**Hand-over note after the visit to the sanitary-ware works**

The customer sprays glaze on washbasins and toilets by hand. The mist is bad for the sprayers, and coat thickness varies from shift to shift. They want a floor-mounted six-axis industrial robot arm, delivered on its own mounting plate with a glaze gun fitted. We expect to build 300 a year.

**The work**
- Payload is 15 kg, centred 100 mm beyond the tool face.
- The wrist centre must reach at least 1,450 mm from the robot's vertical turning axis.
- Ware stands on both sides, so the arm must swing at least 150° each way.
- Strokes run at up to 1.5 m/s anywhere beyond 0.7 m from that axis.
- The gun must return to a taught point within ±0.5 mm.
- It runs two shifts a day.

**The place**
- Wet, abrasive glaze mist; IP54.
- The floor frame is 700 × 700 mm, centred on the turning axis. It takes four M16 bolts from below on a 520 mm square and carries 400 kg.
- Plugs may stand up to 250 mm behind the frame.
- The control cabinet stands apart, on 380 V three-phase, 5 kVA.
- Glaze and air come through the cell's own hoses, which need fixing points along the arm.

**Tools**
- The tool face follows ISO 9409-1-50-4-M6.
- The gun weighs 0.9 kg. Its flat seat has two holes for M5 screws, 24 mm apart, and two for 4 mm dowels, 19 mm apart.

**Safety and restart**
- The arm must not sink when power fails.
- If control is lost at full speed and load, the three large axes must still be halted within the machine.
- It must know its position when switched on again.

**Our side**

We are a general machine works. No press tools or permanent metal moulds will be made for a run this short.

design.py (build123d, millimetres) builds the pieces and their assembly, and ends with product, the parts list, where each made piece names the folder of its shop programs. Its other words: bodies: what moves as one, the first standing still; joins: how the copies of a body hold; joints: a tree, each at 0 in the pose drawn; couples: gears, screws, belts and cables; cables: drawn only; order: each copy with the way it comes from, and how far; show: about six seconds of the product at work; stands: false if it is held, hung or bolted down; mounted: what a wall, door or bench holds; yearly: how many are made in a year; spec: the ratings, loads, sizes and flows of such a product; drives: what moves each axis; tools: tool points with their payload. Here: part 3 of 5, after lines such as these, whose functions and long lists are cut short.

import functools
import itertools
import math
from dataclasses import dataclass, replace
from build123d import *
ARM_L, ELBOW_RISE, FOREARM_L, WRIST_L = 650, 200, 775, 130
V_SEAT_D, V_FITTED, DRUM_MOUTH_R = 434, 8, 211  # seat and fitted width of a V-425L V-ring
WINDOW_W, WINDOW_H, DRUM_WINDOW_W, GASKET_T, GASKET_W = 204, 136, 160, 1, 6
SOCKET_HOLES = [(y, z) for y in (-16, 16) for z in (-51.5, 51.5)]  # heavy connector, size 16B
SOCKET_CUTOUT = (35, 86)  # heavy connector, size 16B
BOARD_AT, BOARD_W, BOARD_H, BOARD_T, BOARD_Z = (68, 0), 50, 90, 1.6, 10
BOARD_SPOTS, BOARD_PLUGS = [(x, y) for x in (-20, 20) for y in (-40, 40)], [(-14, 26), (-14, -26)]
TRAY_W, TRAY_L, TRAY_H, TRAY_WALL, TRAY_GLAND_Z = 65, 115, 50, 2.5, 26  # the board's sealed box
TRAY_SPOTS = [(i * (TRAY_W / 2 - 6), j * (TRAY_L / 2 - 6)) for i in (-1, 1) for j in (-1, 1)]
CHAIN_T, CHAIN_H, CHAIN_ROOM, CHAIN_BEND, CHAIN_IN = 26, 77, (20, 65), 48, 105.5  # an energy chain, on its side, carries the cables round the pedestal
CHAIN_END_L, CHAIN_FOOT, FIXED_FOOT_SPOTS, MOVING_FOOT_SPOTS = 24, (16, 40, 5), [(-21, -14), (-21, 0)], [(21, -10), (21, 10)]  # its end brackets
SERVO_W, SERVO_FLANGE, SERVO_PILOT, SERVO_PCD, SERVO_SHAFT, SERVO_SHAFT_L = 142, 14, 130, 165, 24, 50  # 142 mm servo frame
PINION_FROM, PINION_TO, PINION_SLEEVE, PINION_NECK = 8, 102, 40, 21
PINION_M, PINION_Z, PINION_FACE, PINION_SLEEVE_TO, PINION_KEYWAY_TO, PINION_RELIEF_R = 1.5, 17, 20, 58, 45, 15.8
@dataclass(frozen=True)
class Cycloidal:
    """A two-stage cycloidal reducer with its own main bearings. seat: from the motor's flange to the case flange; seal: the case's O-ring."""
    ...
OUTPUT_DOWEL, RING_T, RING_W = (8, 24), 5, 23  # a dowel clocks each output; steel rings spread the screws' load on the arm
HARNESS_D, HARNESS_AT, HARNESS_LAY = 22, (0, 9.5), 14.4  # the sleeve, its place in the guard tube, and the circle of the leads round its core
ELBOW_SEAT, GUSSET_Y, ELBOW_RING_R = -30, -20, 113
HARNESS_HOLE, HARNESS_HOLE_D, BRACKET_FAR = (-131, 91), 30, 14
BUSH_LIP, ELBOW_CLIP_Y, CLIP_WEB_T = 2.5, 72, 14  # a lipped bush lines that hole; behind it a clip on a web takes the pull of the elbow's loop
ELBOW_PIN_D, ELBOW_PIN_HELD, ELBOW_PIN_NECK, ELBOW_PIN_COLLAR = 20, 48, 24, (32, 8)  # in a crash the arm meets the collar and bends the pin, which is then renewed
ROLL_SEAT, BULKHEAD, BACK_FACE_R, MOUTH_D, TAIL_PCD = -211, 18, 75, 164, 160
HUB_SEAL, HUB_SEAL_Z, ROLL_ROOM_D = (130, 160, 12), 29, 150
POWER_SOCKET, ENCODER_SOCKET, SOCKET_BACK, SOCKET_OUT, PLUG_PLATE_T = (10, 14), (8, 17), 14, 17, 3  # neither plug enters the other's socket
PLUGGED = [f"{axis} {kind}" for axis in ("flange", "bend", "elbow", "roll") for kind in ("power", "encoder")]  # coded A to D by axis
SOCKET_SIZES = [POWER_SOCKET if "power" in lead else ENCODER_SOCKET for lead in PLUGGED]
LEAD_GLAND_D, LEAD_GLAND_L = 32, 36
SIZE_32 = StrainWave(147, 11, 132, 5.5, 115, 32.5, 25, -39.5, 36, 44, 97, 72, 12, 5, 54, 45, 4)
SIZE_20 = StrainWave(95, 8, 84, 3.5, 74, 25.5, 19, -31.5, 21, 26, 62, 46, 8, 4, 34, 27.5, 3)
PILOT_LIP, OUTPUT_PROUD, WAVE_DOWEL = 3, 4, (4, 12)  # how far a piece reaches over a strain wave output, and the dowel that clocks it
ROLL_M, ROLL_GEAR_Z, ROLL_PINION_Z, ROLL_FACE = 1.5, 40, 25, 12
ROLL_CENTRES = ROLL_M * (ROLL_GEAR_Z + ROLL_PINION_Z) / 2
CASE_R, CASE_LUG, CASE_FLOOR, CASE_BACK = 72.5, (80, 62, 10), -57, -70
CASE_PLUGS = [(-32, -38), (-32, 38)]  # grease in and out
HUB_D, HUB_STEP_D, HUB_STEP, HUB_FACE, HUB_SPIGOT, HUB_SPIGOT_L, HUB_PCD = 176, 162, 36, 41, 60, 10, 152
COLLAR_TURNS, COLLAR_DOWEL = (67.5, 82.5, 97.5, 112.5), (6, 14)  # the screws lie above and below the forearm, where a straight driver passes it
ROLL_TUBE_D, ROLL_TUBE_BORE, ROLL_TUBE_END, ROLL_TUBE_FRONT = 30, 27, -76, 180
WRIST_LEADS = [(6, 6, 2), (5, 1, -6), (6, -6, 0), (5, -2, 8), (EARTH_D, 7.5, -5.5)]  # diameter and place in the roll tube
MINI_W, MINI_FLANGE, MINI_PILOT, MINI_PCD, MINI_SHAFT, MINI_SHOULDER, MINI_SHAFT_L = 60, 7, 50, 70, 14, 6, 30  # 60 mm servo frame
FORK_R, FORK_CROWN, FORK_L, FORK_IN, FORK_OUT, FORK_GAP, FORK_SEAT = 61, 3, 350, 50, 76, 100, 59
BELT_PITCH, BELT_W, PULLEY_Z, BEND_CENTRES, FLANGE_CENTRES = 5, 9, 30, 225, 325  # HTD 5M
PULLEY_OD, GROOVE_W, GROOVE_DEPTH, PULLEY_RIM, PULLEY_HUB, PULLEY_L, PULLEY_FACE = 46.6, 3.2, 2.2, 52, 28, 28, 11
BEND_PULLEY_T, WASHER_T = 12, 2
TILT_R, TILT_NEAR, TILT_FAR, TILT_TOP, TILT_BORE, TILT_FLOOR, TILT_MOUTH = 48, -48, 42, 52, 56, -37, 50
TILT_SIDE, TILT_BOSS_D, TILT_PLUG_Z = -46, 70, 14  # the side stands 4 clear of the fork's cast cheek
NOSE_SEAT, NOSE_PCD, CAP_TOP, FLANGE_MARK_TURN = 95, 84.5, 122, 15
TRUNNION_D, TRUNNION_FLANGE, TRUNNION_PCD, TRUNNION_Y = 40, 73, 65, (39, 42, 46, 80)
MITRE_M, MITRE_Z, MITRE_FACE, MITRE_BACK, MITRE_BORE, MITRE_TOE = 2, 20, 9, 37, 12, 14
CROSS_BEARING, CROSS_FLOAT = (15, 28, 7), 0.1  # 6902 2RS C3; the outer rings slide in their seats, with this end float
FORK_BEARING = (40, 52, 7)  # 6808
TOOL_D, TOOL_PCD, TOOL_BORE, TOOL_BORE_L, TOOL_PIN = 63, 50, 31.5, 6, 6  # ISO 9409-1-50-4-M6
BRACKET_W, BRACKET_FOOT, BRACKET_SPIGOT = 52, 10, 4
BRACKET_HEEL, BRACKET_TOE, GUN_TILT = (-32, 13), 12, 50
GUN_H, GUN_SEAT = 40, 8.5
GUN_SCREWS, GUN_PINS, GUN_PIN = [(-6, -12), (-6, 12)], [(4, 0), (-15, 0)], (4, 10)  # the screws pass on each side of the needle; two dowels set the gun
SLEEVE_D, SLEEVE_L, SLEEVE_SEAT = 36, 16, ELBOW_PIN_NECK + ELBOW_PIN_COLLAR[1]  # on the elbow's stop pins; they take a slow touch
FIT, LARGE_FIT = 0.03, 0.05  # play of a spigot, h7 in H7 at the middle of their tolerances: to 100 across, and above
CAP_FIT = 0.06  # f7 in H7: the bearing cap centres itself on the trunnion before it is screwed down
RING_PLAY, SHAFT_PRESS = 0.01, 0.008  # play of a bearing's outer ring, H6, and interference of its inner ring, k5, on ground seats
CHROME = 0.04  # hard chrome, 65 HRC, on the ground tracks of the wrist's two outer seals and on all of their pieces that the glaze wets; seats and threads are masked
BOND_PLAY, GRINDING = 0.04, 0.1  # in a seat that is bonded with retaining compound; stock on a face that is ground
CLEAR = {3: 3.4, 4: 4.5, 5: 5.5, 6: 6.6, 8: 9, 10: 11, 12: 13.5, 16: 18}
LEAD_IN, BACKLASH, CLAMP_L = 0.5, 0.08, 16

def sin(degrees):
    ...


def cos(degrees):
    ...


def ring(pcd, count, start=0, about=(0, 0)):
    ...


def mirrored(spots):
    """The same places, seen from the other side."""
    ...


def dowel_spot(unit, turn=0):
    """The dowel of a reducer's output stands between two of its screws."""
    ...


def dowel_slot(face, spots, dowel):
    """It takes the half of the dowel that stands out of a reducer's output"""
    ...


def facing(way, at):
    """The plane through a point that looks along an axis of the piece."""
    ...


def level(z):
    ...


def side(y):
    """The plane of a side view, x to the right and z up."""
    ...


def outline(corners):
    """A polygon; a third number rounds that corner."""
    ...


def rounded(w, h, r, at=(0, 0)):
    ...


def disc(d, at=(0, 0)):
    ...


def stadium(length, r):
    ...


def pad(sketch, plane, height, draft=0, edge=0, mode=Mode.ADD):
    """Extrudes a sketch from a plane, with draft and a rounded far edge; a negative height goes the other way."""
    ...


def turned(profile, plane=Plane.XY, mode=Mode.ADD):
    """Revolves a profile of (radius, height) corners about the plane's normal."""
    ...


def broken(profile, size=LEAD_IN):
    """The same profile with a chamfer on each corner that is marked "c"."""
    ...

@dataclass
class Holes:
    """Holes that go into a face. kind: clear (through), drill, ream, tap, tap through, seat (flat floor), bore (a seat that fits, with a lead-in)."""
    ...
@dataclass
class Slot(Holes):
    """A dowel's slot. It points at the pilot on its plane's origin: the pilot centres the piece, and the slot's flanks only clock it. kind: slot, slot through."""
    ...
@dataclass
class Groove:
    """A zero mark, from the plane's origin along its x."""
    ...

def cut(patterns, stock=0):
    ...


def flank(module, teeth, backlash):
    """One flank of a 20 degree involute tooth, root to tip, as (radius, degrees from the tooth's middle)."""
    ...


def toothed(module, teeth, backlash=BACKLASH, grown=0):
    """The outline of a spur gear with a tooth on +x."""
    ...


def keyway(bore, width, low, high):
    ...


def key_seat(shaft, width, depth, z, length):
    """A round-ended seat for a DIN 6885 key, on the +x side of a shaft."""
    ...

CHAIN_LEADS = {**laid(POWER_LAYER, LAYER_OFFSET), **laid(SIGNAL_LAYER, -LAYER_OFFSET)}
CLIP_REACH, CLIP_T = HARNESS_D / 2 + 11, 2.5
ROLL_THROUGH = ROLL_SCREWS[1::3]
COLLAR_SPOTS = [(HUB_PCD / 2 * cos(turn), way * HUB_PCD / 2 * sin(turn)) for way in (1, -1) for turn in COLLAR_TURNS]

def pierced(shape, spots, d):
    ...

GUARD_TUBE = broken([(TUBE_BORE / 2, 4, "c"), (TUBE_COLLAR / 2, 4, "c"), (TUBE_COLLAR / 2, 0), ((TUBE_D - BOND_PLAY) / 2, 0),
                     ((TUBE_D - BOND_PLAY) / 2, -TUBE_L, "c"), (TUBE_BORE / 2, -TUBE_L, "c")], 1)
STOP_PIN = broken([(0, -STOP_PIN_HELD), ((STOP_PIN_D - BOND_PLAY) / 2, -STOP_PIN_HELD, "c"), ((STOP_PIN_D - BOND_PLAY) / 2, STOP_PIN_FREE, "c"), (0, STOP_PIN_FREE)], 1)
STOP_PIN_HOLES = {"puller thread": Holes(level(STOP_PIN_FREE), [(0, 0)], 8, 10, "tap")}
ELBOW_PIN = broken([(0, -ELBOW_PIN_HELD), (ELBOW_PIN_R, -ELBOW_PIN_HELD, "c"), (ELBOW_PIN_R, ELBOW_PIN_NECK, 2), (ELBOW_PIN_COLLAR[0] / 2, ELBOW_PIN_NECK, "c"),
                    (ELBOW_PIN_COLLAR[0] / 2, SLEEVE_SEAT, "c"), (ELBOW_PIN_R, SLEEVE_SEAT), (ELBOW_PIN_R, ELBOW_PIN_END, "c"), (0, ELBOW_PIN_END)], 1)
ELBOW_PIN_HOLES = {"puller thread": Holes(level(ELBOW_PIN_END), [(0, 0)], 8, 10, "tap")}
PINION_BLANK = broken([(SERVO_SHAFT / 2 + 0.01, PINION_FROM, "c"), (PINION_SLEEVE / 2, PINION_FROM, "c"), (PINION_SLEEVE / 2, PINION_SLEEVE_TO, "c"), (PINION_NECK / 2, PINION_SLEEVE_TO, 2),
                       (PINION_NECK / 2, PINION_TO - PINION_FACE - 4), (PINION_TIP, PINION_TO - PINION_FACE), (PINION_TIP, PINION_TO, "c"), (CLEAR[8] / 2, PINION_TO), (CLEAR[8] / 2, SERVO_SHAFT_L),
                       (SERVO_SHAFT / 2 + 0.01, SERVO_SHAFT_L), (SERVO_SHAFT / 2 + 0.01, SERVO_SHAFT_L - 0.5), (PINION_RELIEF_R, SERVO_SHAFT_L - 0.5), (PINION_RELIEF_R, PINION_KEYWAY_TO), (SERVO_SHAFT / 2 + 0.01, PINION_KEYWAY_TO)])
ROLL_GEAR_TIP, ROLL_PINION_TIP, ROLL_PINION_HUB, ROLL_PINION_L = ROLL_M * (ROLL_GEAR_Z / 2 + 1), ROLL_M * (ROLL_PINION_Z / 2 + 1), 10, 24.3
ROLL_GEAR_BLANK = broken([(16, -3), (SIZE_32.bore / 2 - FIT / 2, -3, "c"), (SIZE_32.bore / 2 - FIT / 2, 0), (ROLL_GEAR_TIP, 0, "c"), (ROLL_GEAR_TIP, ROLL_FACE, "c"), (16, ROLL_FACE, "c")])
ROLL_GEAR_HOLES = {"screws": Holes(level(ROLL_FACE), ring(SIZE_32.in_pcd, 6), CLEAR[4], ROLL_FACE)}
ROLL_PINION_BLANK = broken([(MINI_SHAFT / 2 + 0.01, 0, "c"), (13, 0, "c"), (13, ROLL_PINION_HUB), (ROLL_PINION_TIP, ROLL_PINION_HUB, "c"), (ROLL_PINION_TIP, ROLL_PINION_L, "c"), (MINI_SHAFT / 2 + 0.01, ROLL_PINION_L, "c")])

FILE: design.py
HUB_BACK, HUB_SKIRT, HUB_UNDER, TUBE_TOP = SIZE_32.out_z - PILOT_LIP, HUB_SEAL_Z - HUB_SEAL[2] + 0.5, HUB_SEAL_Z + 1, HUB_FACE + HUB_SPIGOT_L
ROLL_HUB = broken([(ROLL_TUBE_D / 2, SIZE_32.out_z + 2), (23, SIZE_32.out_z + 2), (23, SIZE_32.out_z), (SIZE_32.out_d / 2, SIZE_32.out_z), (SIZE_32.out_d / 2, HUB_BACK, "c"), (SIZE_32.body / 2 + 1, HUB_BACK),
                   (SIZE_32.body / 2 + 1, HUB_SKIRT, "c"), (HUB_SEAL[0] / 2 - 0.01, HUB_SKIRT, "c"), (HUB_SEAL[0] / 2 - 0.01, HUB_UNDER), (HUB_STEP_D / 2, HUB_UNDER, "c"),
                   (HUB_STEP_D / 2, HUB_STEP), (HUB_D / 2, HUB_STEP, "c"), (HUB_D / 2, HUB_FACE, "c"), (HUB_SPIGOT / 2 - FIT / 2, HUB_FACE), (HUB_SPIGOT / 2 - FIT / 2, TUBE_TOP, "c"), (ROLL_TUBE_D / 2, TUBE_TOP, "c")])
ROLL_HUB_HOLES = {"head seats": Holes(level(HUB_FACE), ring(SIZE_32.out_pcd, 12), 10, 7, "seat"), "screws": Holes(level(HUB_FACE - 7), ring(SIZE_32.out_pcd, 12), CLEAR[5], HUB_FACE - 7 - SIZE_32.out_z),
                  "output dowel": dowel_slot(facing("-Z", (0, 0, SIZE_32.out_z)), mirrored(dowel_spot(SIZE_32)), WAVE_DOWEL),
                  "forearm screws": Holes(level(HUB_FACE), [(z, y) for y, z in COLLAR_SPOTS], 6, HUB_FACE - HUB_UNDER, "tap through"),
                  "forearm dowel": Holes(level(HUB_FACE), [(0, HUB_PCD / 2)], COLLAR_DOWEL[0], 6.5, "ream")}
ROLL_TUBE = broken([(ROLL_TUBE_BORE / 2, ROLL_TUBE_FRONT, "c"), (ROLL_TUBE_D / 2, ROLL_TUBE_FRONT, "c"), (ROLL_TUBE_D / 2, TUBE_TOP + 6), (17, TUBE_TOP + 6, "c"), (17, TUBE_TOP), ((ROLL_TUBE_D - BOND_PLAY) / 2, TUBE_TOP),
                    ((ROLL_TUBE_D - BOND_PLAY) / 2, ROLL_TUBE_END, "c"), (ROLL_TUBE_BORE / 2, ROLL_TUBE_END, "c")], 0.4)
PULLEY_TEETH_FROM = PULLEY_L - PULLEY_FACE
MOTOR_PULLEY_BLANK = broken([(MINI_SHAFT / 2 + 0.01, 0, "c"), (PULLEY_HUB / 2, 0, "c"), (PULLEY_HUB / 2, PULLEY_TEETH_FROM - 2), (PULLEY_RIM / 2, PULLEY_TEETH_FROM - 2), (PULLEY_RIM / 2, PULLEY_TEETH_FROM),
                             (PULLEY_OD / 2, PULLEY_TEETH_FROM), (PULLEY_OD / 2, PULLEY_L), (MINI_SHAFT / 2 + 0.01, PULLEY_L, "c")])
BEND_PULLEY_BLANK = broken([(0, -3), (SIZE_20.bore / 2 - FIT / 2, -3, "c"), (SIZE_20.bore / 2 - FIT / 2, 0), (PULLEY_OD / 2, 0), (PULLEY_OD / 2, BEND_PULLEY_T), (0, BEND_PULLEY_T)])
BEND_PULLEY_HOLES = {"screws": Holes(level(BEND_PULLEY_T), ring(SIZE_20.in_pcd, 6), CLEAR[3], BEND_PULLEY_T)}
NOSE_FLOOR, CAP_FROM, TOOL_FROM = NOSE_SEAT - SIZE_20.depth - 1, NOSE_SEAT + SIZE_20.flange, NOSE_SEAT + SIZE_20.out_z
WRIST_NOSE = broken([(23, TILT_TOP - 3), (TILT_MOUTH / 2 - FIT / 2, TILT_TOP - 3, "c"), (TILT_MOUTH / 2 - FIT / 2, TILT_TOP), (SIZE_20.od / 2, TILT_TOP, "c"), (SIZE_20.od / 2, NOSE_SEAT, "c"),
                     (SIZE_20.body / 2, NOSE_SEAT, "c"), (SIZE_20.body / 2, NOSE_FLOOR), (23, NOSE_FLOOR)])
NOSE_SPOTS = ring(NOSE_PCD, 4, 45)
NOSE_HOLES = {"head seats": Holes(level(NOSE_SEAT), NOSE_SPOTS, 7.5, 15, "seat"), "screws": Holes(level(NOSE_SEAT - 15), NOSE_SPOTS, CLEAR[4], NOSE_SEAT - 15 - TILT_TOP),
              "reducer screws": Holes(level(NOSE_SEAT), ring(SIZE_20.pcd, 12), 3, 9, "tap")}
TOOL_SEAL = (TOOL_D, 75, 7)
WRIST_CAP = broken([(SIZE_20.body / 2 + FIT / 2, CAP_FROM, "c"), (SIZE_20.od / 2, CAP_FROM, "c"), (SIZE_20.od / 2, CAP_TOP, 2), (TOOL_SEAL[1] / 2, CAP_TOP, "c"), (TOOL_SEAL[1] / 2, CAP_TOP - TOOL_SEAL[2]),
                    (33, CAP_TOP - TOOL_SEAL[2]), (33, TOOL_FROM - 0.8), (SIZE_20.body / 2 + FIT / 2, TOOL_FROM - 0.8)])
CAP_HOLES = {"head seats": Holes(level(CAP_TOP), ring(SIZE_20.pcd, 12), 6, 4, "seat"), "screws": Holes(level(CAP_TOP - 4), ring(SIZE_20.pcd, 12), CLEAR[3], CAP_TOP - 4 - CAP_FROM)}
TOOL_TRACK_R = TOOL_D / 2 - 0.01 - CHROME  # h8 when plated
TOOL_FLANGE = broken([(0, TOOL_FROM + 2), (13.5, TOOL_FROM + 2), (13.5, TOOL_FROM - PILOT_LIP), (15.5 - FIT / 2, TOOL_FROM - PILOT_LIP, "c"), (15.5 - FIT / 2, TOOL_FROM), (TOOL_TRACK_R, TOOL_FROM, "c"), (TOOL_TRACK_R, WRIST_L, "c"),
                      (TOOL_BORE / 2, WRIST_L, "c"), (TOOL_BORE / 2, WRIST_L - TOOL_BORE_L), (0, WRIST_L - TOOL_BORE_L)])
TOOL_SCREWS, TOOL_THREADS = ring(SIZE_20.out_pcd, 8, 22.5), ring(TOOL_PCD, 4, 45)
TOOL_HOLES = {"head seats": Holes(level(WRIST_L), TOOL_SCREWS, 7.5, 5, "seat"), "screws": Holes(level(WRIST_L - 5), TOOL_SCREWS, CLEAR[4], WRIST_L - 5 - TOOL_FROM),
              "tool screws": Holes(level(WRIST_L), TOOL_THREADS, 6, 9, "tap"), "pin": Holes(level(WRIST_L), [(TOOL_PCD / 2, 0)], TOOL_PIN, 7, "ream"),
              "output dowel": dowel_slot(facing("-Z", (0, 0, TOOL_FROM)), mirrored(dowel_spot(SIZE_20, 22.5)), WAVE_DOWEL)}
CAP_MARK, TOOL_MARK = (Groove(Plane(Rot(0, 0, FLANGE_MARK_TURN) * Pos(r, 0, z)), length) for r, z, length in ((41, CAP_TOP, 8), (29.5, WRIST_L, 3)))
SPIGOT_Y, SEAT_Y, FLANGE_Y, END_Y = TRUNNION_Y
CROSS_A, CROSS_B = SPIGOT_Y, END_Y - CROSS_BEARING[2]
RING_SEAT_R, JOURNAL_R = (CROSS_BEARING[1] + RING_PLAY) / 2, (TRUNNION_D + SHAFT_PRESS) / 2
TRUNNION = broken([(RING_SEAT_R, SPIGOT_Y, "c"), (TILT_BORE / 2 - FIT / 2, SPIGOT_Y, "c"), (TILT_BORE / 2 - FIT / 2, SEAT_Y), (TRUNNION_FLANGE / 2, SEAT_Y, "c"), (TRUNNION_FLANGE / 2, FLANGE_Y, "c"),
                   (JOURNAL_R, FLANGE_Y), (JOURNAL_R, END_Y, "c"), (RING_SEAT_R, END_Y, "c"), (RING_SEAT_R, CROSS_B - CROSS_FLOAT), (12, CROSS_B - CROSS_FLOAT), (12, CROSS_A + CROSS_BEARING[2]), (RING_SEAT_R, CROSS_A + CROSS_BEARING[2])])
TRUNNION_HOLES = {"screws": Holes(level(FLANGE_Y), ring(TRUNNION_PCD, 6), CLEAR[4], FLANGE_Y - SEAT_Y)}
CAP_INNER, CAP_OUTER = FORK_IN + 1, FORK_SEAT + SIZE_20.flange
BEARING_CAP = broken([((FORK_BEARING[1] + BOND_PLAY) / 2, CAP_INNER, "c"), (SIZE_20.body / 2 - CAP_FIT / 2, CAP_INNER, "c"), (SIZE_20.body / 2 - CAP_FIT / 2, FORK_SEAT), (SIZE_20.od / 2, FORK_SEAT, "c"), (SIZE_20.od / 2, CAP_OUTER, "c"),
                      (31, CAP_OUTER), (31, CAP_OUTER + 3, "c"), (24.3, CAP_OUTER + 3), (24.3, CAP_OUTER - 1), ((FORK_BEARING[1] + BOND_PLAY) / 2, CAP_OUTER - 1)])
BEARING_CAP_HOLES = {"screws": Holes(level(CAP_OUTER), ring(SIZE_20.pcd, 6), CLEAR[3], SIZE_20.flange)}
PULLEY_Y = FORK_OUT + MINI_SHOULDER
CROSS_END = PULLEY_Y + MINI_SHAFT_L - MINI_SHOULDER
CROSS_SHAFT = broken([(0, MITRE_TOE + 1), (MITRE_BORE / 2 - 0.01, MITRE_TOE + 1, "c"), (MITRE_BORE / 2 - 0.01, MITRE_BACK), (9.5, MITRE_BACK), (9.5, CROSS_A), ((CROSS_BEARING[0] + SHAFT_PRESS) / 2, CROSS_A),
                      ((CROSS_BEARING[0] + SHAFT_PRESS) / 2, PULLEY_Y - 0.3), (MINI_SHAFT / 2 - 0.01, PULLEY_Y - 0.3), (MINI_SHAFT / 2 - 0.01, CROSS_END, "c"), (0, CROSS_END)])
CROSS_SHAFT_HOLES = {"end screw": Holes(level(CROSS_END), [(0, 0)], 5, 12, "tap")}
SPACER_L = CROSS_B - CROSS_A - CROSS_BEARING[2]
BEARING_SPACER = broken([(7.55, 0, "c"), (9.5, 0, "c"), (9.5, SPACER_L, "c"), (7.55, SPACER_L, "c")], 0.3)
SHIM_RING = [(7.55, 0), (9.5, 0), (9.5, PULLEY_Y - END_Y), (7.55, PULLEY_Y - END_Y)]  # between the pulley and the bearing, on whose inner ring alone it bears
INPUT_END = NOSE_SEAT + SIZE_20.in_z
FLANGE_SHAFT = broken([(0, MITRE_TOE + 1), (MITRE_BORE / 2 - 0.01, MITRE_TOE + 1, "c"), (MITRE_BORE / 2 - 0.01, MITRE_BACK), (9.5, MITRE_BACK, "c"), (9.5, INPUT_END - 4), (17.5, INPUT_END - 4, "c"), (17.5, INPUT_END),
                       (SIZE_20.bore / 2 - FIT / 2, INPUT_END), (SIZE_20.bore / 2 - FIT / 2, INPUT_END + 3, "c"), (0, INPUT_END + 3)])
FLANGE_SHAFT_HOLES = {"screws": Holes(level(INPUT_END), ring(SIZE_20.in_pcd, 6), CLEAR[3], 4)}
MITRE_KEY, MINI_KEY, SERVO_KEY = (4, 2.5, 26, 16), (5, 3, 19, 16), (8, 4, 27, 32)  # DIN 6885: width, depth in the shaft, middle, length
CROSS_KEY = (*MINI_KEY[:2], FORK_OUT + MINI_KEY[2], MINI_KEY[3])


def lathe_piece(profile, holes=None, mark=None):
    with BuildPart() as piece:
        turned(profile)
        cut(holes or {})
        if mark:
            mark.cut()
    return piece.part


def cut_teeth(module, teeth, low, high):
    with BuildSketch() as gaps:
        Circle(module * (teeth / 2 + 2))
        add(toothed(module, teeth), mode=Mode.SUBTRACT)
    pad(gaps.sketch, level(low), high - low, mode=Mode.SUBTRACT)


def cut_grooves(low, high):
    with BuildSketch() as grooves:
        with PolarLocations(PULLEY_OD / 2 - GROOVE_DEPTH + GROOVE_W / 2, PULLEY_Z):
            add(stadium(1.2, GROOVE_W / 2))
    extrude(level(low) * grooves.sketch, amount=high - low, mode=Mode.SUBTRACT)


def make_guard_tube():
    return lathe_piece(GUARD_TUBE)


def make_stop_pin():
    return lathe_piece(STOP_PIN, STOP_PIN_HOLES)


def make_elbow_stop_pin():
    return lathe_piece(ELBOW_PIN, ELBOW_PIN_HOLES)


def make_input_pinion():
    with BuildPart() as pinion:
        turned(PINION_BLANK)
        cut_teeth(PINION_M, PINION_Z, PINION_TO - PINION_FACE - 5, PINION_TO)
        keyway(SERVO_SHAFT, SERVO_KEY[0], PINION_FROM, PINION_KEYWAY_TO)
    return pinion.part


def make_roll_gear():
    with BuildPart() as gear:
        turned(ROLL_GEAR_BLANK)
        cut_teeth(ROLL_M, ROLL_GEAR_Z, 0, ROLL_FACE)
        cut(ROLL_GEAR_HOLES)
    return gear.part


def make_roll_pinion():
    with BuildPart() as pinion:
        turned(ROLL_PINION_BLANK)
        cut_teeth(ROLL_M, ROLL_PINION_Z, ROLL_PINION_HUB, ROLL_PINION_L)
        keyway(MINI_SHAFT, MINI_KEY[0], 0, ROLL_PINION_L)
    return pinion.part


def make_roll_hub():
    return lathe_piece(ROLL_HUB, ROLL_HUB_HOLES)


def make_roll_tube():
    return lathe_piece(ROLL_TUBE)

def make_motor_pulley():
    with BuildPart() as pulley:
        turned(MOTOR_PULLEY_BLANK)
        cut_grooves(PULLEY_TEETH_FROM, PULLEY_L)
        keyway(MINI_SHAFT, MINI_KEY[0], 0, PULLEY_L)
    return pulley.part


def make_bend_pulley():
    with BuildPart() as pulley:
        turned(BEND_PULLEY_BLANK)
        cut_grooves(0, BEND_PULLEY_T)
        cut(BEND_PULLEY_HOLES)
    return pulley.part


def make_wrist_nose():
    return lathe_piece(WRIST_NOSE, NOSE_HOLES)


def make_wrist_cap():
    return lathe_piece(WRIST_CAP, CAP_HOLES, CAP_MARK)


def make_tool_flange():
    return lathe_piece(TOOL_FLANGE, TOOL_HOLES, TOOL_MARK)


def make_trunnion():
    return lathe_piece(TRUNNION, TRUNNION_HOLES)


def make_bearing_cap():
    return lathe_piece(BEARING_CAP, BEARING_CAP_HOLES)


def make_bearing_spacer():
    return lathe_piece(BEARING_SPACER)


def make_shim_ring():
    return lathe_piece(SHIM_RING)


def make_cross_shaft():
    with BuildPart() as shaft:
        turned(CROSS_SHAFT)
        cut(CROSS_SHAFT_HOLES)
        key_seat(MITRE_BORE, *MITRE_KEY)
        key_seat(MINI_SHAFT, *CROSS_KEY)
    return shaft.part


def make_flange_shaft():
    with BuildPart() as shaft:
        turned(FLANGE_SHAFT)
        cut(FLANGE_SHAFT_HOLES)
        key_seat(MITRE_BORE, *MITRE_KEY)
    return shaft.part


# ======== Milled pieces

CASE_FRONT, CASE_REAR = level(-BULKHEAD), facing("-Z", (0, 0, CASE_BACK))
TUBE_SEAL = (ROLL_TUBE_D, 37, 4)
CASE_HOLES = {
    "room": Holes(CASE_FRONT, [(0, 0)], SIZE_32.body, -BULKHEAD - CASE_FLOOR, "bore"),
    "pinion room": Holes(CASE_FRONT, [(ROLL_CENTRES, 0)], 46, -BULKHEAD - CASE_FLOOR, "seat"),
    "seal seat": Holes(level(CASE_FLOOR), [(0, 0)], TUBE_SEAL[1], TUBE_SEAL[2], "bore"),
    "tube way": Holes(CASE_REAR, [(0, 0)], ROLL_TUBE_D + 2, CASE_FLOOR - CASE_BACK),
    "pinion way": Holes(CASE_REAR, [(ROLL_CENTRES, 0)], 42, CASE_FLOOR - CASE_BACK),
    "motor pilot": Holes(CASE_REAR, [(ROLL_CENTRES, 0)], MINI_PILOT, 3.5, "bore"),
    "case screws": Holes(CASE_FRONT, ROLL_THROUGH, 5, 13, "tap"),
    "motor screws": Holes(CASE_REAR, ring(MINI_PCD, 4, 45, (ROLL_CENTRES, 0)), 4, 9, "tap"),
    "plugs": Holes(CASE_REAR, CASE_PLUGS, 10, CASE_FLOOR - CASE_BACK, "tap through", pitch=1)}


def case_outline():
    """A disc, drawn out on one side to carry the motor."""
    reach, width, r = CASE_LUG
    x, y = reach - r, width / 2 - r
    turn = math.degrees(math.atan2(y, x) + math.acos((CASE_R - r) / math.hypot(x, y)))
    big, small = [(CASE_R * cos(turn), way * CASE_R * sin(turn)) for way in (1, -1)], [(x + r * cos(turn), way * (y + r * sin(turn))) for way in (1, -1)]
    with BuildSketch() as sketch:
        with BuildLine():
            ThreePointArc(big[0], (-CASE_R, 0), big[1])
            Line(big[1], small[1])
            RadiusArc(small[1], (reach, -y), -r)
            Line((reach, -y), (reach, y))
            RadiusArc((reach, y), small[0], -r)
            Line(small[0], big[0])
        make_face()
    return sketch.sketch


def make_gear_case():
    with BuildPart() as case:
        extrude(CASE_FRONT * case_outline(), amount=CASE_BACK + BULKHEAD)
        cut(CASE_HOLES)
    return case.part


TILT_NEAR_FACE, TILT_FAR_FACE = side(TILT_NEAR - PILOT_LIP), facing("+Y", (0, TILT_FAR, 0))
TILT_HOLES = {
    "output pilot": Holes(TILT_NEAR_FACE, [(0, 0)], SIZE_20.out_d, PILOT_LIP, "bore"),
    "shaft relief": Holes(side(TILT_NEAR), [(0, 0)], SIZE_20.shaft + 2, 2, "seat"),
    "gear room": Holes(TILT_FAR_FACE, [(0, 0)], TILT_BORE, TILT_FAR - TILT_FLOOR, "bore"),
    "output screws": Holes(side(TILT_NEAR), ring(SIZE_20.out_pcd, 8), CLEAR[4], TILT_FLOOR - TILT_NEAR),
    "output dowel": Slot(side(TILT_NEAR), mirrored(dowel_spot(SIZE_20)), WAVE_DOWEL[0], TILT_FLOOR - TILT_NEAR, "slot through"),
    **{f"plug {way}": Holes(facing(way, (sign * TILT_R, 0, TILT_PLUG_Z)), [(0, 0)], 10, TILT_R - TILT_MOUTH / 2 + 1, "tap through", pitch=1) for way, sign in (("+X", 1), ("-X", -1))},
    "trunnion screws": Holes(TILT_FAR_FACE, ring(TRUNNION_PCD, 6), 4, 9, "tap"),
    "mouth": Holes(level(TILT_TOP), [(0, 0)], TILT_MOUTH, 42, "bore"),
    "nose screws": Holes(level(TILT_TOP), NOSE_SPOTS, 4, 9, "tap")}
TILT_MARK = Groove(facing("+X", (TILT_R, TILT_SIDE - 2, 0)), 16)


def tilt_outline():
    with BuildSketch() as sketch:
        Circle(TILT_R)
        Rectangle(2 * TILT_R, TILT_TOP, align=(Align.CENTER, Align.MIN))
    return sketch.sketch


def make_tilt_housing():
    with BuildPart() as housing:
        extrude(side(TILT_SIDE) * tilt_outline(), amount=TILT_SIDE - TILT_FAR)
        pad(disc(TILT_BOSS_D), side(TILT_SIDE), TILT_SIDE - TILT_NEAR + PILOT_LIP)
        cut(TILT_HOLES)
        TILT_MARK.cut()
    return housing.part


GUN_FACE = Plane(origin=(BRACKET_HEEL[0] + 36 * cos(GUN_TILT), 0, BRACKET_HEEL[1] + 36 * sin(GUN_TILT)), x_dir=(-cos(GUN_TILT), 0, -sin(GUN_TILT)), z_dir=(-sin(GUN_TILT), 0, cos(GUN_TILT)))
BRACKET_TOP = BRACKET_HEEL[1] + (BRACKET_TOE - 7 - BRACKET_HEEL[0]) * sin(GUN_TILT) / cos(GUN_TILT)
BRACKET_PROFILE = [(BRACKET_HEEL[0], 0), (-BRACKET_HEEL[0], 0), (-BRACKET_HEEL[0], BRACKET_FOOT), (BRACKET_TOE, BRACKET_FOOT), (BRACKET_TOE, BRACKET_TOP), (BRACKET_TOE - 7, BRACKET_TOP), BRACKET_HEEL]
BRACKET_HOLES = {"screws": Holes(facing("-Z", (0, 0, 0)), TOOL_THREADS, CLEAR[6], BRACKET_FOOT),
                 "head seats": Holes(level(BRACKET_FOOT), [s for s in TOOL_THREADS if s[0] < 0], 11, 0, "seat", above=30),
                 "pin": Holes(facing("-Z", (0, 0, 0)), [(TOOL_PCD / 2, 0)], TOOL_PIN, BRACKET_FOOT, "ream through"),
                 "gun screws": Holes(GUN_FACE, GUN_SCREWS, 5, 10, "tap"), "gun pin": Holes(GUN_FACE, GUN_PINS[:1], GUN_PIN[0], 6, "ream"),
                 "rear gun pin": Slot(GUN_FACE, GUN_PINS[1:], GUN_PIN[0], 6)}


def make_gun_bracket():
    with BuildPart() as bracket:
        pad(outline(BRACKET_PROFILE), side(BRACKET_W / 2), BRACKET_W)
        pad(disc(TOOL_BORE - FIT), level(0), -BRACKET_SPIGOT)
        cut(BRACKET_HOLES)
    return bracket.part


# ======== Bought units

SERVO_RING, SERVO_CAP, SERVO_O_RING = 13, 36, (133, 2)
O_RING_GROOVE = 0.78  # depth, in cords


def spigot(size):
    """The radius of a unit's centring diameter."""
    return (size - (LARGE_FIT if size > 100 else FIT)) / 2


def o_ring_groove(ring_size, z, way):
    r, cord = sum(ring_size) / 2, ring_size[1]
    turned([(r - 0.68 * cord, z), (r + 0.68 * cord, z), (r + 0.68 * cord, z + way * O_RING_GROOVE * cord), (r - 0.68 * cord, z + way * O_RING_GROOVE * cord)], mode=Mode.SUBTRACT)


def rotor_profile(length, gap=0):
    """Shaft, magnet drum, brake disc and encoder disc."""
    steps = [(SERVO_SHAFT / 2, 0), (15, -24), (36, -length + 62), (15, -length + 30), (44, -length + 22), (10, -length - 14), (24, -length - 20)]
    profile, top = [(0, SERVO_SHAFT_L)], SERVO_SHAFT_L
    for k, (r, z) in enumerate(steps):
        z += gap if k + 1 < len(steps) and steps[k + 1][0] > r else -gap
        profile += [(r + gap, top), (r + gap, z)]
        top = z
    return profile + [(0, top)]


def make_servo_stator(length):
    with BuildPart() as stator:
        with BuildSketch():
            Rectangle(SERVO_W, SERVO_W)
            Circle(95, mode=Mode.INTERSECT)
            with PolarLocations(SERVO_PCD / 2, 4, 45):
                Circle(CLEAR[10] / 2, mode=Mode.SUBTRACT)
        extrude(amount=-SERVO_FLANGE)
        with BuildSketch(level(-SERVO_FLANGE)):  # the ribbed shell
            Circle(73)
            Rectangle(SERVO_W - 4, SERVO_W - 4, mode=Mode.INTERSECT)
            for turn in (-14, -7, 0, 7, 14, 45 - 9, 45 + 9):
                with PolarLocations(70 / max(cos(turn), 0.95), 4, turn):
                    Circle(2.4, mode=Mode.SUBTRACT)
        extrude(amount=SERVO_FLANGE + 22 - length)
        back = -length - SERVO_RING
        turned([(0, 22 - length), (71, 22 - length), (71, -length, 5), (57, -length), (56, back, 4), (37, back), (35, -length - SERVO_CAP, 4), (0, -length - SERVO_CAP)])
        turned(broken([(0, 0), (spigot(SERVO_PILOT), 0), (spigot(SERVO_PILOT), 4, "c"), (0, 4)]))
        for spot in ring(144, 4, 64):  # lugs and heads of the tie bolts
            pad(disc(15, spot), level(22 - length), -18, 0, 2)
            pad(disc(8, spot), level(4 - length), -4)
        for turn in range(36, 360, 36):  # ribs round the encoder's cap
            pad(outline([(34, 1), (54, 1), (52, -3), (34, -14)]), Plane(Rot(0, 0, turn) * side(1.5).location * Pos(0, back)), 3)
        pad(outline([(16, -26), (44, -13, 4), (44, 13, 4), (16, 26)]), level(back + 2), SERVO_RING - SERVO_CAP - 1, 0, 2)  # the cap's neck
        pad(rounded(22, 52, 3, (-12, 0)), level(-length - SERVO_CAP), -0.8)  # and the pad for its label
        pad(rounded(34, 20, 3, (41, 0)), level(back + 2), -18, 0, 2)  # encoder plug
        pad(rounded(24, 26, 4, (78, 0)), level(2 - length), 30, 0, 2)  # power and brake plug
        turned(rotor_profile(length, 0.3), mode=Mode.SUBTRACT)
        o_ring_groove(SERVO_O_RING, 0, -1)
    return stator.part


SERVO_END = Holes(level(SERVO_SHAFT_L), [(0, 0)], 8, 20, "tap")
MINI_END = Holes(level(MINI_SHAFT_L), [(0, 0)], 5, 12, "tap")


def make_servo_rotor(length):
    with BuildPart() as rotor:
        turned(rotor_profile(length))
        key_seat(SERVO_SHAFT, *SERVO_KEY)
        SERVO_END.cut()
    return rotor.part


def mini_rotor_profile(length, gap=0):
    return [(0, MINI_SHAFT_L), (MINI_SHAFT / 2, MINI_SHAFT_L), (MINI_SHAFT / 2, MINI_SHOULDER), (8.5 + gap, MINI_SHOULDER), (8.5 + gap, gap - 14), (15 + gap, gap - 14), (15 + gap, 52 - length - gap),
            (6 + gap, 52 - length - gap), (6 + gap, 36 - length + gap), (20 + gap, 36 - length + gap), (20 + gap, 31 - length - gap), (0, 31 - length - gap)]


MINI_OUTLETS = (34, 12)  # of its flying leads, power and encoder, from the motor's rear end


def make_mini_stator(length):
    with BuildPart() as stator:
        with BuildSketch():
            RectangleRounded(MINI_W, MINI_W, 9)
            with PolarLocations(MINI_PCD / 2, 4, 45):
                Circle(CLEAR[4] / 2, mode=Mode.SUBTRACT)
        extrude(amount=-MINI_FLANGE)
        with BuildSketch(level(-MINI_FLANGE)):
            Rectangle(MINI_W, MINI_W)
            with PolarLocations(MINI_PCD / 2 + 6, 4, 45):
                Circle(10.5, mode=Mode.SUBTRACT)
        extrude(amount=MINI_FLANGE - length)
        pad(disc(2 * spigot(MINI_PILOT)), level(0), 3)
        for z in MINI_OUTLETS:
            pad(rounded(20, 14, 2, (0, length - z)), facing("+Y", (0, MINI_W / 2, 0)), 13, 0, 1.5)
        turned(mini_rotor_profile(length, 0.3), mode=Mode.SUBTRACT)
    return stator.part


def make_mini_rotor(length):
    with BuildPart() as rotor:
        turned(mini_rotor_profile(length))
        key_seat(MINI_SHAFT, *MINI_KEY)
        MINI_END.cut()
    return rotor.part


def output_o_ring(unit):
    """It lies inside the ring of screws, so that no grease reaches their holes."""
    return unit.out_pcd - 32, 3


def output_threads(unit):
    return Holes(level(unit.out_z), unit.output_spots(), unit.out_m, 18, "tap")


def output_dowel(unit):
    d, length = OUTPUT_DOWEL if isinstance(unit, Cycloidal) else WAVE_DOWEL
    return Holes(level(unit.out_z), dowel_spot(unit), d, length / 2, "seat")


def carrier_profile(unit, gap=0):
    """The output with the two cycloidal discs, which run in the case's pin ring."""
    r, ring_r, low = spigot(unit.out_d) + gap, unit.pilot / 2 - 9 + gap, -unit.depth - gap
    ledge = PINION_TO - unit.seat + 0.3
    bore = [(0, unit.out_z), (0, low)] if gap else [(16, unit.out_z), (16, ledge), (23.3, ledge), (23.3, low)]
    return [*bore, (r - 8, low), (r - 8, -12 - gap), (ring_r, -12 - gap), (ring_r, 14 + gap), (r, 14 + gap), (r, unit.out_z, "c")]


def make_cycloidal_case(unit):
    with BuildPart() as case:
        turned(broken([(0, -unit.depth), (spigot(unit.pilot), -unit.depth, "c"), (spigot(unit.pilot), 0), (unit.od / 2, 0, "c"), (unit.od / 2, unit.flange, "c"), (unit.out_d / 2 + 14, unit.flange), (unit.out_d / 2 + 14, unit.out_z - 8, "c"), (0, unit.out_z - 8)]))
        turned(broken(carrier_profile(unit, 0.3)), mode=Mode.SUBTRACT)
        Holes(level(unit.flange), unit.case_spots, unit.case_m + 1, unit.flange).cut()
        o_ring_groove(unit.seal, -unit.depth, 1)
    return case.part


def make_cycloidal_output(unit):
    with BuildPart() as output:
        turned(broken(carrier_profile(unit)))
        output_threads(unit).cut()
        output_dowel(unit).cut()
        o_ring_groove(output_o_ring(unit), unit.out_z, -1)
    return output.part


def make_cycloidal_input(unit):
    """The first stage, with the splined bore that takes the pinion."""
    low = PINION_TO - PINION_FACE - unit.seat
    with BuildPart() as stage:
        turned([(0, low), (23, low), (23, low + PINION_FACE), (0, low + PINION_FACE)])
        pad(toothed(PINION_M, PINION_Z, -0.15, 0.35), level(low), PINION_FACE, mode=Mode.SUBTRACT)
    return stage.part


def wave_output_threads(unit, turn=0):
    return Holes(level(unit.out_z), ring(unit.out_pcd, unit.out_n, turn), unit.out_m, 1.5 * unit.out_m, "tap")


def wave_input_threads(unit):
    return Holes(facing("-Z", (0, 0, unit.in_z)), ring(unit.in_pcd, 6), unit.in_m, 1.5 * unit.in_m, "tap")


def make_wave_housing(unit):
    gap, top = unit.shaft / 2 + 0.45, unit.out_z - OUTPUT_PROUD
    with BuildPart() as housing:
        turned(broken([(gap, -unit.depth), (spigot(unit.body), -unit.depth, "c"), (spigot(unit.body), 0), (unit.od / 2, 0), (unit.od / 2, unit.flange), (spigot(unit.body), unit.flange), (spigot(unit.body), top, "c"),
                       (unit.out_d / 2 + 0.45, top), (unit.out_d / 2 + 0.45, 2), (gap, 2)], 0.8))
        Holes(level(unit.flange), ring(unit.pcd, 12), unit.hole, unit.flange).cut()
    return housing.part


def make_wave_output(unit):
    gap, seal = unit.shaft / 2 + 0.45, unit.shaft / 2 + 2.5
    with BuildPart() as output:
        turned(broken([(gap, 2.3), (spigot(unit.out_d), 2.3), (spigot(unit.out_d), unit.out_z, "c"), (seal, unit.out_z, "c"), (seal, unit.out_z - OUTPUT_PROUD), (gap, unit.out_z - OUTPUT_PROUD)], 0.3))
        wave_output_threads(unit).cut()
        output_dowel(unit).cut()
    return output.part


def make_wave_input(unit):
    collar = -unit.depth - 0.4
    with BuildPart() as shaft:
        turned([(unit.bore / 2, unit.in_z), (unit.in_d / 2, unit.in_z), (unit.in_d / 2, collar), (unit.shaft / 2, collar), (unit.shaft / 2, unit.out_z + 1), (unit.bore / 2, unit.out_z + 1)])
        threads = wave_input_threads(unit)
        Holes(threads.on, threads.spots, threads.d, threads.depth + 0.6, "seat").cut()
    return shaft.part


MITRE_SET_SCREW = Holes(facing("+Y", (0, 17, MITRE_BACK - 5.5)), [(0, 0)], 5, 12, "tap through")


def make_mitre_gear():
    """Straight bevel teeth that point to the origin."""
    pitch = MITRE_M * MITRE_Z / 2
    cone, virtual = pitch / sin(45), MITRE_Z / cos(45)
    toe = 1 - MITRE_FACE / cone
    section = lambda r, a: Vector(pitch + (r * cos(a) - cone) * cos(45), r * sin(a), pitch - (r * cos(a) - cone) * sin(45))
    face = [(cone - 1.6 * MITRE_M, flank(MITRE_M, virtual, 0.2)[0][1]), *flank(MITRE_M, virtual, 0.2)[1::2], flank(MITRE_M, virtual, 0.2)[-1]]
    heel = [section(r, -a) for r, a in face] + [section(r, a) for r, a in face[::-1]]
    tooth = Solid.make_loft([Wire.make_polygon([p * f for p in heel]) for f in (toe, 1)], ruled=True)
    root = section(cone - 1.25 * MITRE_M, 0)
    with BuildPart() as gear:
        turned([(MITRE_BORE / 2, root.Z * toe), (root.X * toe - 0.3, root.Z * toe - 0.3), (root.X + 0.3, root.Z + 0.3), (17, root.Z + 2), (17, MITRE_BACK), (MITRE_BORE / 2, MITRE_BACK)])
        add([tooth.rotate(Axis.Z, 360 * k / MITRE_Z) for k in range(MITRE_Z)])
        keyway(MITRE_BORE, MITRE_KEY[0], 0, MITRE_BACK)
        MITRE_SET_SCREW.cut()
    return gear.part


def make_belt(centres):
    r, run = PULLEY_Z * BELT_PITCH / (2 * math.pi), centres
    wrap = math.pi * r

    def along(s, h):
        """The point s along the pitch line and h outside it."""
        half, s = divmod(s, run + wrap)
        x, y = (s, r + h) if s < run else (run + (r + h) * math.sin((s - run) / r), (r + h) * math.cos((s - run) / r))
        return (run - x, -y) if half else (x, y)

    tooth = [(-1.6, -0.57), (-1.4, -1.5), (-0.6, -2.5), (0.6, -2.5), (1.4, -1.5), (1.6, -0.57)]
    inside = [along((k + 0.5) * BELT_PITCH + u, h) for k in range(round(2 * (run + wrap) / BELT_PITCH)) for u, h in tooth]
    with BuildPart() as belt:
        extrude(Face(stadium(run, r + 1.2).wire(), [Wire.make_polygon(inside)]), amount=BELT_W, dir=(0, 0, 1))
    return belt.part


def make_bearing_ring(size, outer):
    bore, od, width = size
    inner = bore / 2 + 0.32 * (od - bore) / 2
    low, high = (inner + 0.25, od / 2) if outer else (bore / 2, inner)
    return lathe_piece(broken([(low, 0), (high, 0, "c"), (high, width, "c"), (low, width)], 0.3 if outer else 0.1))


def make_lip_seal(size, dust_lip=False):
    """Its rim is drawn as it sits, a little into its bore. A dust lip stands on the outer side, with grease between it and the sealing lip."""
    r, h, w = size[0] / 2, (size[1] - size[0]) / 2 + 0.04, size[2]
    lips = ((-0.02, 0.72), (0.22, 0.3), (-0.02, 0.06), (0.02, 0)) if dust_lip else ((0, 0.72), (0.22, 0.28), (0.25, 0))
    return lathe_piece([(r + a * h, b * w) for a, b in ((0.93, 0), (1, 0.1), (1, 1), (0.72, 1), (0.72, 0.28), (0.45, 0.28), (0.45, 0.95), (0.25, 0.95), *lips)])


def make_o_ring(size):
    with BuildPart() as o_ring:
        Torus(sum(size) / 2, size[1] / 2)
    return o_ring.part


HEADS = {3: (5.5, 2.5), 4: (7, 3), 5: (8.5, 4), 6: (10, 5), 8: (13, 6), 10: (16, 8), 12: (18, 10), 16: (24, 14)}  # ISO 4762: head, key
WASHERS = {6: (6.4, 12, 1.6), 16: (17, 30, 3)}  # ISO 7089


def hex_socket(key, top, depth):
    with BuildSketch() as socket:
        RegularPolygon(key / 2, 6, major_radius=False)
    pad(socket.sketch, level(top), -depth, mode=Mode.SUBTRACT)


@functools.cache
def make_screw(standard, d, length):
    shank = [(0, -length), (d / 2 - 0.6, -length), (d / 2, 0.6 - length), (d / 2, 0)]
    with BuildPart() as screw:
        if standard == "ISO4762":
            turned([*shank, (HEADS[d][0] / 2, 0), (HEADS[d][0] / 2, 0.9 * d), (HEADS[d][0] / 2 - 0.1 * d, d), (0, d)])
            hex_socket(HEADS[d][1], d, 0.55 * d)
        elif standard == "ISO7380":
            turned([*shank, (0.95 * d, 0), (0.95 * d, 0.08 * d), (0.8 * d, 0.27 * d), (0.38 * d, 0.55 * d), (0, 0.55 * d)])
            hex_socket(0.6 * d, 0.55 * d, 0.35 * d)
        else:
            turned([*shank, (0, 0)])
            hex_socket(d / 2, 0, 0.5 * d)
    return screw.part


def make_dowel(d, length):
    return lathe_piece(broken([(0, 0), (d / 2, 0, "c"), (d / 2, length, "c"), (0, length)], 0.1 * d))


def make_washer(d):
    bore, od, thickness = WASHERS[d]
    return lathe_piece([(bore / 2, 0), (od / 2, 0), (od / 2, thickness), (bore / 2, thickness)])


def make_key(shaft, width, depth, z, length):
    with BuildPart() as key:
        pad(stadium(length - width, width / 2), Plane(origin=(shaft / 2 - depth, 0, z - (length - width) / 2), x_dir=(0, 0, 1), z_dir=(1, 0, 0)), min(width, 7))
    return key.part


def make_plug():
    with BuildPart() as plug:
        turned([(0, -8), (4.4, -8), (5, -7.4), (5, 0), (7, 0), (7, 3), (0, 3)])
        hex_socket(5, 3, 5)
    return plug.part


def make_buffer(d, height, thread, stud):
    return lathe_piece([(0, -stud), (thread / 2, -stud), (thread / 2, 0), (d / 2, 0), (d / 2, height, 3), (0, height)])


def make_stop_sleeve():
    return lathe_piece(broken([(ELBOW_PIN_D / 2, 0, "c"), (SLEEVE_D / 2, 0), (SLEEVE_D / 2, SLEEVE_L, 2), (ELBOW_PIN_D / 2, SLEEVE_L)]))


def make_p_clip():
    with BuildPart() as clip:
        pad(disc(HARNESS_D + 2 * CLIP_T, (-CLIP_REACH, HARNESS_D / 2 + CLIP_T + 0.2)), side(7.5), 15)
        pad(rounded(CLIP_REACH + 8, 15, 0, ((8 - CLIP_REACH) / 2, 0)), level(0), CLIP_T)
        pad(disc(HARNESS_D, (-CLIP_REACH, HARNESS_D / 2 + CLIP_T + 0.2)), side(7.5), 15, mode=Mode.SUBTRACT)
        Holes(level(CLIP_T), [(0, 0)], 6.4, CLIP_T).cut()
    return clip.part


def make_chain_end(way, spots):
    """An end bracket, with a split comb that grips each of the fourteen leads; way points to the outside of the bend, and the foot to the other side"""
    width, length, thickness = CHAIN_FOOT
    half = [(-way * (CHAIN_T / 2 - 2), CHAIN_END_L / 2), (-way * (CHAIN_T / 2 + 4), length / 2, 2), (-way * (CHAIN_T / 2 + width), length / 2, 2)]
    with BuildPart() as end:
        pad(rounded(CHAIN_T, CHAIN_END_L, 2), level(0), CHAIN_H)
        pad(pierced(outline(half + [(x, -y, *r) for x, y, *r in half[::-1]]), spots, CLEAR[5]), level(0), thickness)
        for d, offset, lift in CHAIN_LEADS.values():
            Holes(side(-CHAIN_END_L / 2), [(way * offset, lift)], d, CHAIN_END_L).cut()
    return end.part


def make_lead_socket(lead):
    """It snaps into its plate from behind, and is drawn with its plug in; the place of a keyway along its side is the axis's code"""
    n = PLUGGED.index(lead)
    (width, length), code = SOCKET_SIZES[n], n // 2
    with BuildPart() as socket:
        pad(rounded(width + 3, length + 3, 1), level(0), -2)
        pad(rounded(width, length, 1), level(-SOCKET_BACK), SOCKET_BACK + SOCKET_OUT)
        for way in (-1, 1):
            pad(outline([(way * (length / 2 - 1), PLUG_PLATE_T), (way * (length / 2 + 0.6), PLUG_PLATE_T), (way * (length / 2 - 1), PLUG_PLATE_T + 5)]), facing("+X", (-2, 0, 0)), 4)
        pad(rounded(2, 1.5, 0, (width / 2, 3 * code - 4.5)), level(SOCKET_OUT), -10, mode=Mode.SUBTRACT)
    return socket.part


def hexagon(across, z, height):
    with BuildSketch() as sketch:
        RegularPolygon(across / 2, 6, major_radius=False)
    pad(sketch.sketch, level(z), height)


def make_lead_gland():
    """Its insert grips the wrist's leads at the outer end, so that their twist ends there and not in the plugs"""
    with BuildPart() as gland:
        turned([(13, -10), (LEAD_GLAND_D / 2, -10), (LEAD_GLAND_D / 2, 0), (17.5, 0), (17.5, LEAD_GLAND_L, 4), (0, LEAD_GLAND_L), (0, LEAD_GLAND_L - 10), (13, LEAD_GLAND_L - 10)])
        hexagon(36, 0, 6)
        Holes(level(6), [(0, 0)], 26, 6).cut()
        for d, up, across in WRIST_LEADS:
            Holes(level(LEAD_GLAND_L), [(across, up)], d, 10).cut()
    return gland.part


GLAND_NUT = Holes(level(0), [(0, 0)], LEAD_GLAND_D, 5, "tap through", pitch=1.5)


def make_gland_nut():
    with BuildPart() as nut:
        hexagon(36, 0, -GLAND_NUT.depth)
        GLAND_NUT.cut()
    return nut.part


def make_tube_bush():
    """Keeps the leads off the edge of the turning tube"""
    return lathe_piece([(12, -3, 1.3), (ROLL_TUBE_D / 2 - 0.2, -3, 1.3), (ROLL_TUBE_D / 2 - 0.2, 0), (ROLL_TUBE_BORE / 2 + 0.02, 0), (ROLL_TUBE_BORE / 2 + 0.02, 12), (13, 13), (12, 10)])


def make_harness_bush():
    """Lines the hole in the elbow's bracket, with a lip on each side"""
    bore, seat, lip, low, high = HARNESS_D / 2, HARNESS_HOLE_D / 2 + 0.02, HARNESS_HOLE_D / 2 + BUSH_LIP, 1, BRACKET_FAR - GUSSET_Y - 1
    return lathe_piece([(bore, low - BUSH_LIP, 1), (lip, low - BUSH_LIP, 1), (lip, low), (seat, low), (seat, high), (lip, high), (lip, high + BUSH_LIP, 1), (bore, high + BUSH_LIP, 1)])


TERMINAL_T, TERMINAL_L, TERMINAL_D = 2, 16, 5.4  # a ring terminal on its toothed washer


def make_earth_terminal():
    with BuildPart() as terminal:
        with BuildSketch():
            Circle(4.2)
            add(rounded(TERMINAL_L / 2, 3, 0, (TERMINAL_L / 4 + 1, 0)))
            Circle(2.15, mode=Mode.SUBTRACT)
        extrude(amount=TERMINAL_T)
        pad(disc(TERMINAL_D, (0, TERMINAL_D / 2 + 0.2)), facing("+X", (TERMINAL_L / 2, 0, 0)), TERMINAL_L / 2)
    return terminal.part


TRAY_THREADS = Holes(level(TRAY_H), TRAY_SPOTS, 4, 9, "tap")
BOARD_THREADS = Holes(level(BOARD_Z), BOARD_SPOTS, 3, 5.5, "tap")
GLAND_THREADS = Holes(facing("-X", (-TRAY_W / 2, 0, TRAY_GLAND_Z)), [(y, 0) for _, y in BOARD_PLUGS], 8, TRAY_WALL, "tap through")
GLAND_L = 14
V_RING_LIP = 1.3  # its lip is bent back by 2.5, and drawn this far into the land


def make_battery_box():
    with BuildPart() as box:
        extrude(rounded(TRAY_W, TRAY_L, 6), amount=TRAY_H)
        pad(rounded(TRAY_W - 2 * TRAY_WALL, TRAY_L - 2 * TRAY_WALL, 3.5), level(TRAY_WALL), TRAY_H, mode=Mode.SUBTRACT)
        for threads, d in ((TRAY_THREADS, 10), (BOARD_THREADS, 7)):
            for spot in threads.spots:
                pad(disc(d, spot), level(0), threads.on.origin.Z)
            threads.cut()
        GLAND_THREADS.cut()
    return box.part


def make_small_gland():
    with BuildPart() as gland:
        turned([(1.5, -3), (4, -3), (4, 0), (5, 0), (5, GLAND_L, 2.5), (1.5, GLAND_L)])
        with BuildSketch(level(0), level(6)):
            RegularPolygon(5.5, 6, major_radius=False)
            Circle(1.5, mode=Mode.SUBTRACT)
        extrude(amount=4)
    return gland.part


def make_cable_clamp(bore, leads, squeeze=0, grip=0):
    """A rubber plug that grips and seals the leads in a tube"""
    with BuildPart() as clamp:
        turned(broken([(0, -CLAMP_L), (bore / 2 + 0.02, -CLAMP_L, "c"), (bore / 2 + 0.02, squeeze, "c"), (0, squeeze)]))
        for d, *place in leads:
            Holes(level(squeeze), [place], d - grip, CLAMP_L + squeeze).cut()
    return clamp.part


def make_waist_seal():
    """A V-ring stretched onto the drum, its back on the shoulder and its lip under the turret's rim"""
    return lathe_piece([(V_SEAT_D / 2 - 0.02 + a, b) for a, b in ((0, -V_FITTED), (6.5, -V_FITTED), (6.5, -4), (3, -3), (7, 0), (6.5, V_RING_LIP), (4.8, V_RING_LIP), (0, -2))])


SOCKET_H, INSERT_L, PLUG_L = 29, 16, 92

def socket_flange():
    return pierced(rounded(43, 113, 4), SOCKET_HOLES, CLEAR[4])


def make_socket_gasket():
    with BuildPart() as gasket:
        extrude(socket_flange() - rounded(*SOCKET_CUTOUT, 2), amount=-GASKET_T)
    return gasket.part


def make_connector_socket():
    with BuildPart() as socket:
        extrude(socket_flange(), amount=5)
        pad(rounded(43, 93, 5), level(0), SOCKET_H)
        pad(rounded(34, 84, 3), level(0), -INSERT_L)
        for y in (-24, 24):  # locking levers
            pad(rounded(49, 18, 2, (0, y)), level(10), SOCKET_H - 10, 0, 1.5)
    return socket.part


def make_connector_hood():
    with BuildPart() as hood:
        pad(outline([(-46.5, 0), (46.5, 0), (46.5, 30), (43, PLUG_L, 6), (-43, PLUG_L, 6), (-46.5, 30)]), facing("+X", (-21.5, 0, SOCKET_H)), 43)
        for y in (-24, 24):  # pegs for the levers
            pad(disc(9, (y, 9)), facing("+X", (-24.5, 0, SOCKET_H)), 49)
    return hood.part


def make_connector_gland():
    with BuildPart() as gland:
        turned([(8, 0), (14, 0), (14, 26), (16, 26), (12, 34), (8, 34)])
        for z, height in ((0, 6), (14, 12)):
            with BuildSketch(level(z)):
                RegularPolygon(17, 6, major_radius=False)
                Circle(8, mode=Mode.SUBTRACT)
            extrude(amount=height)
    return gland.part


GUN_AXIS = facing("-X", (0, 0, GUN_H / 2))
GUN_PORTS = Holes(facing("-Z", (0, 0, 0)), [(-42, -10), (-42, 10)], 8, 7, "tap through", pitch=1)
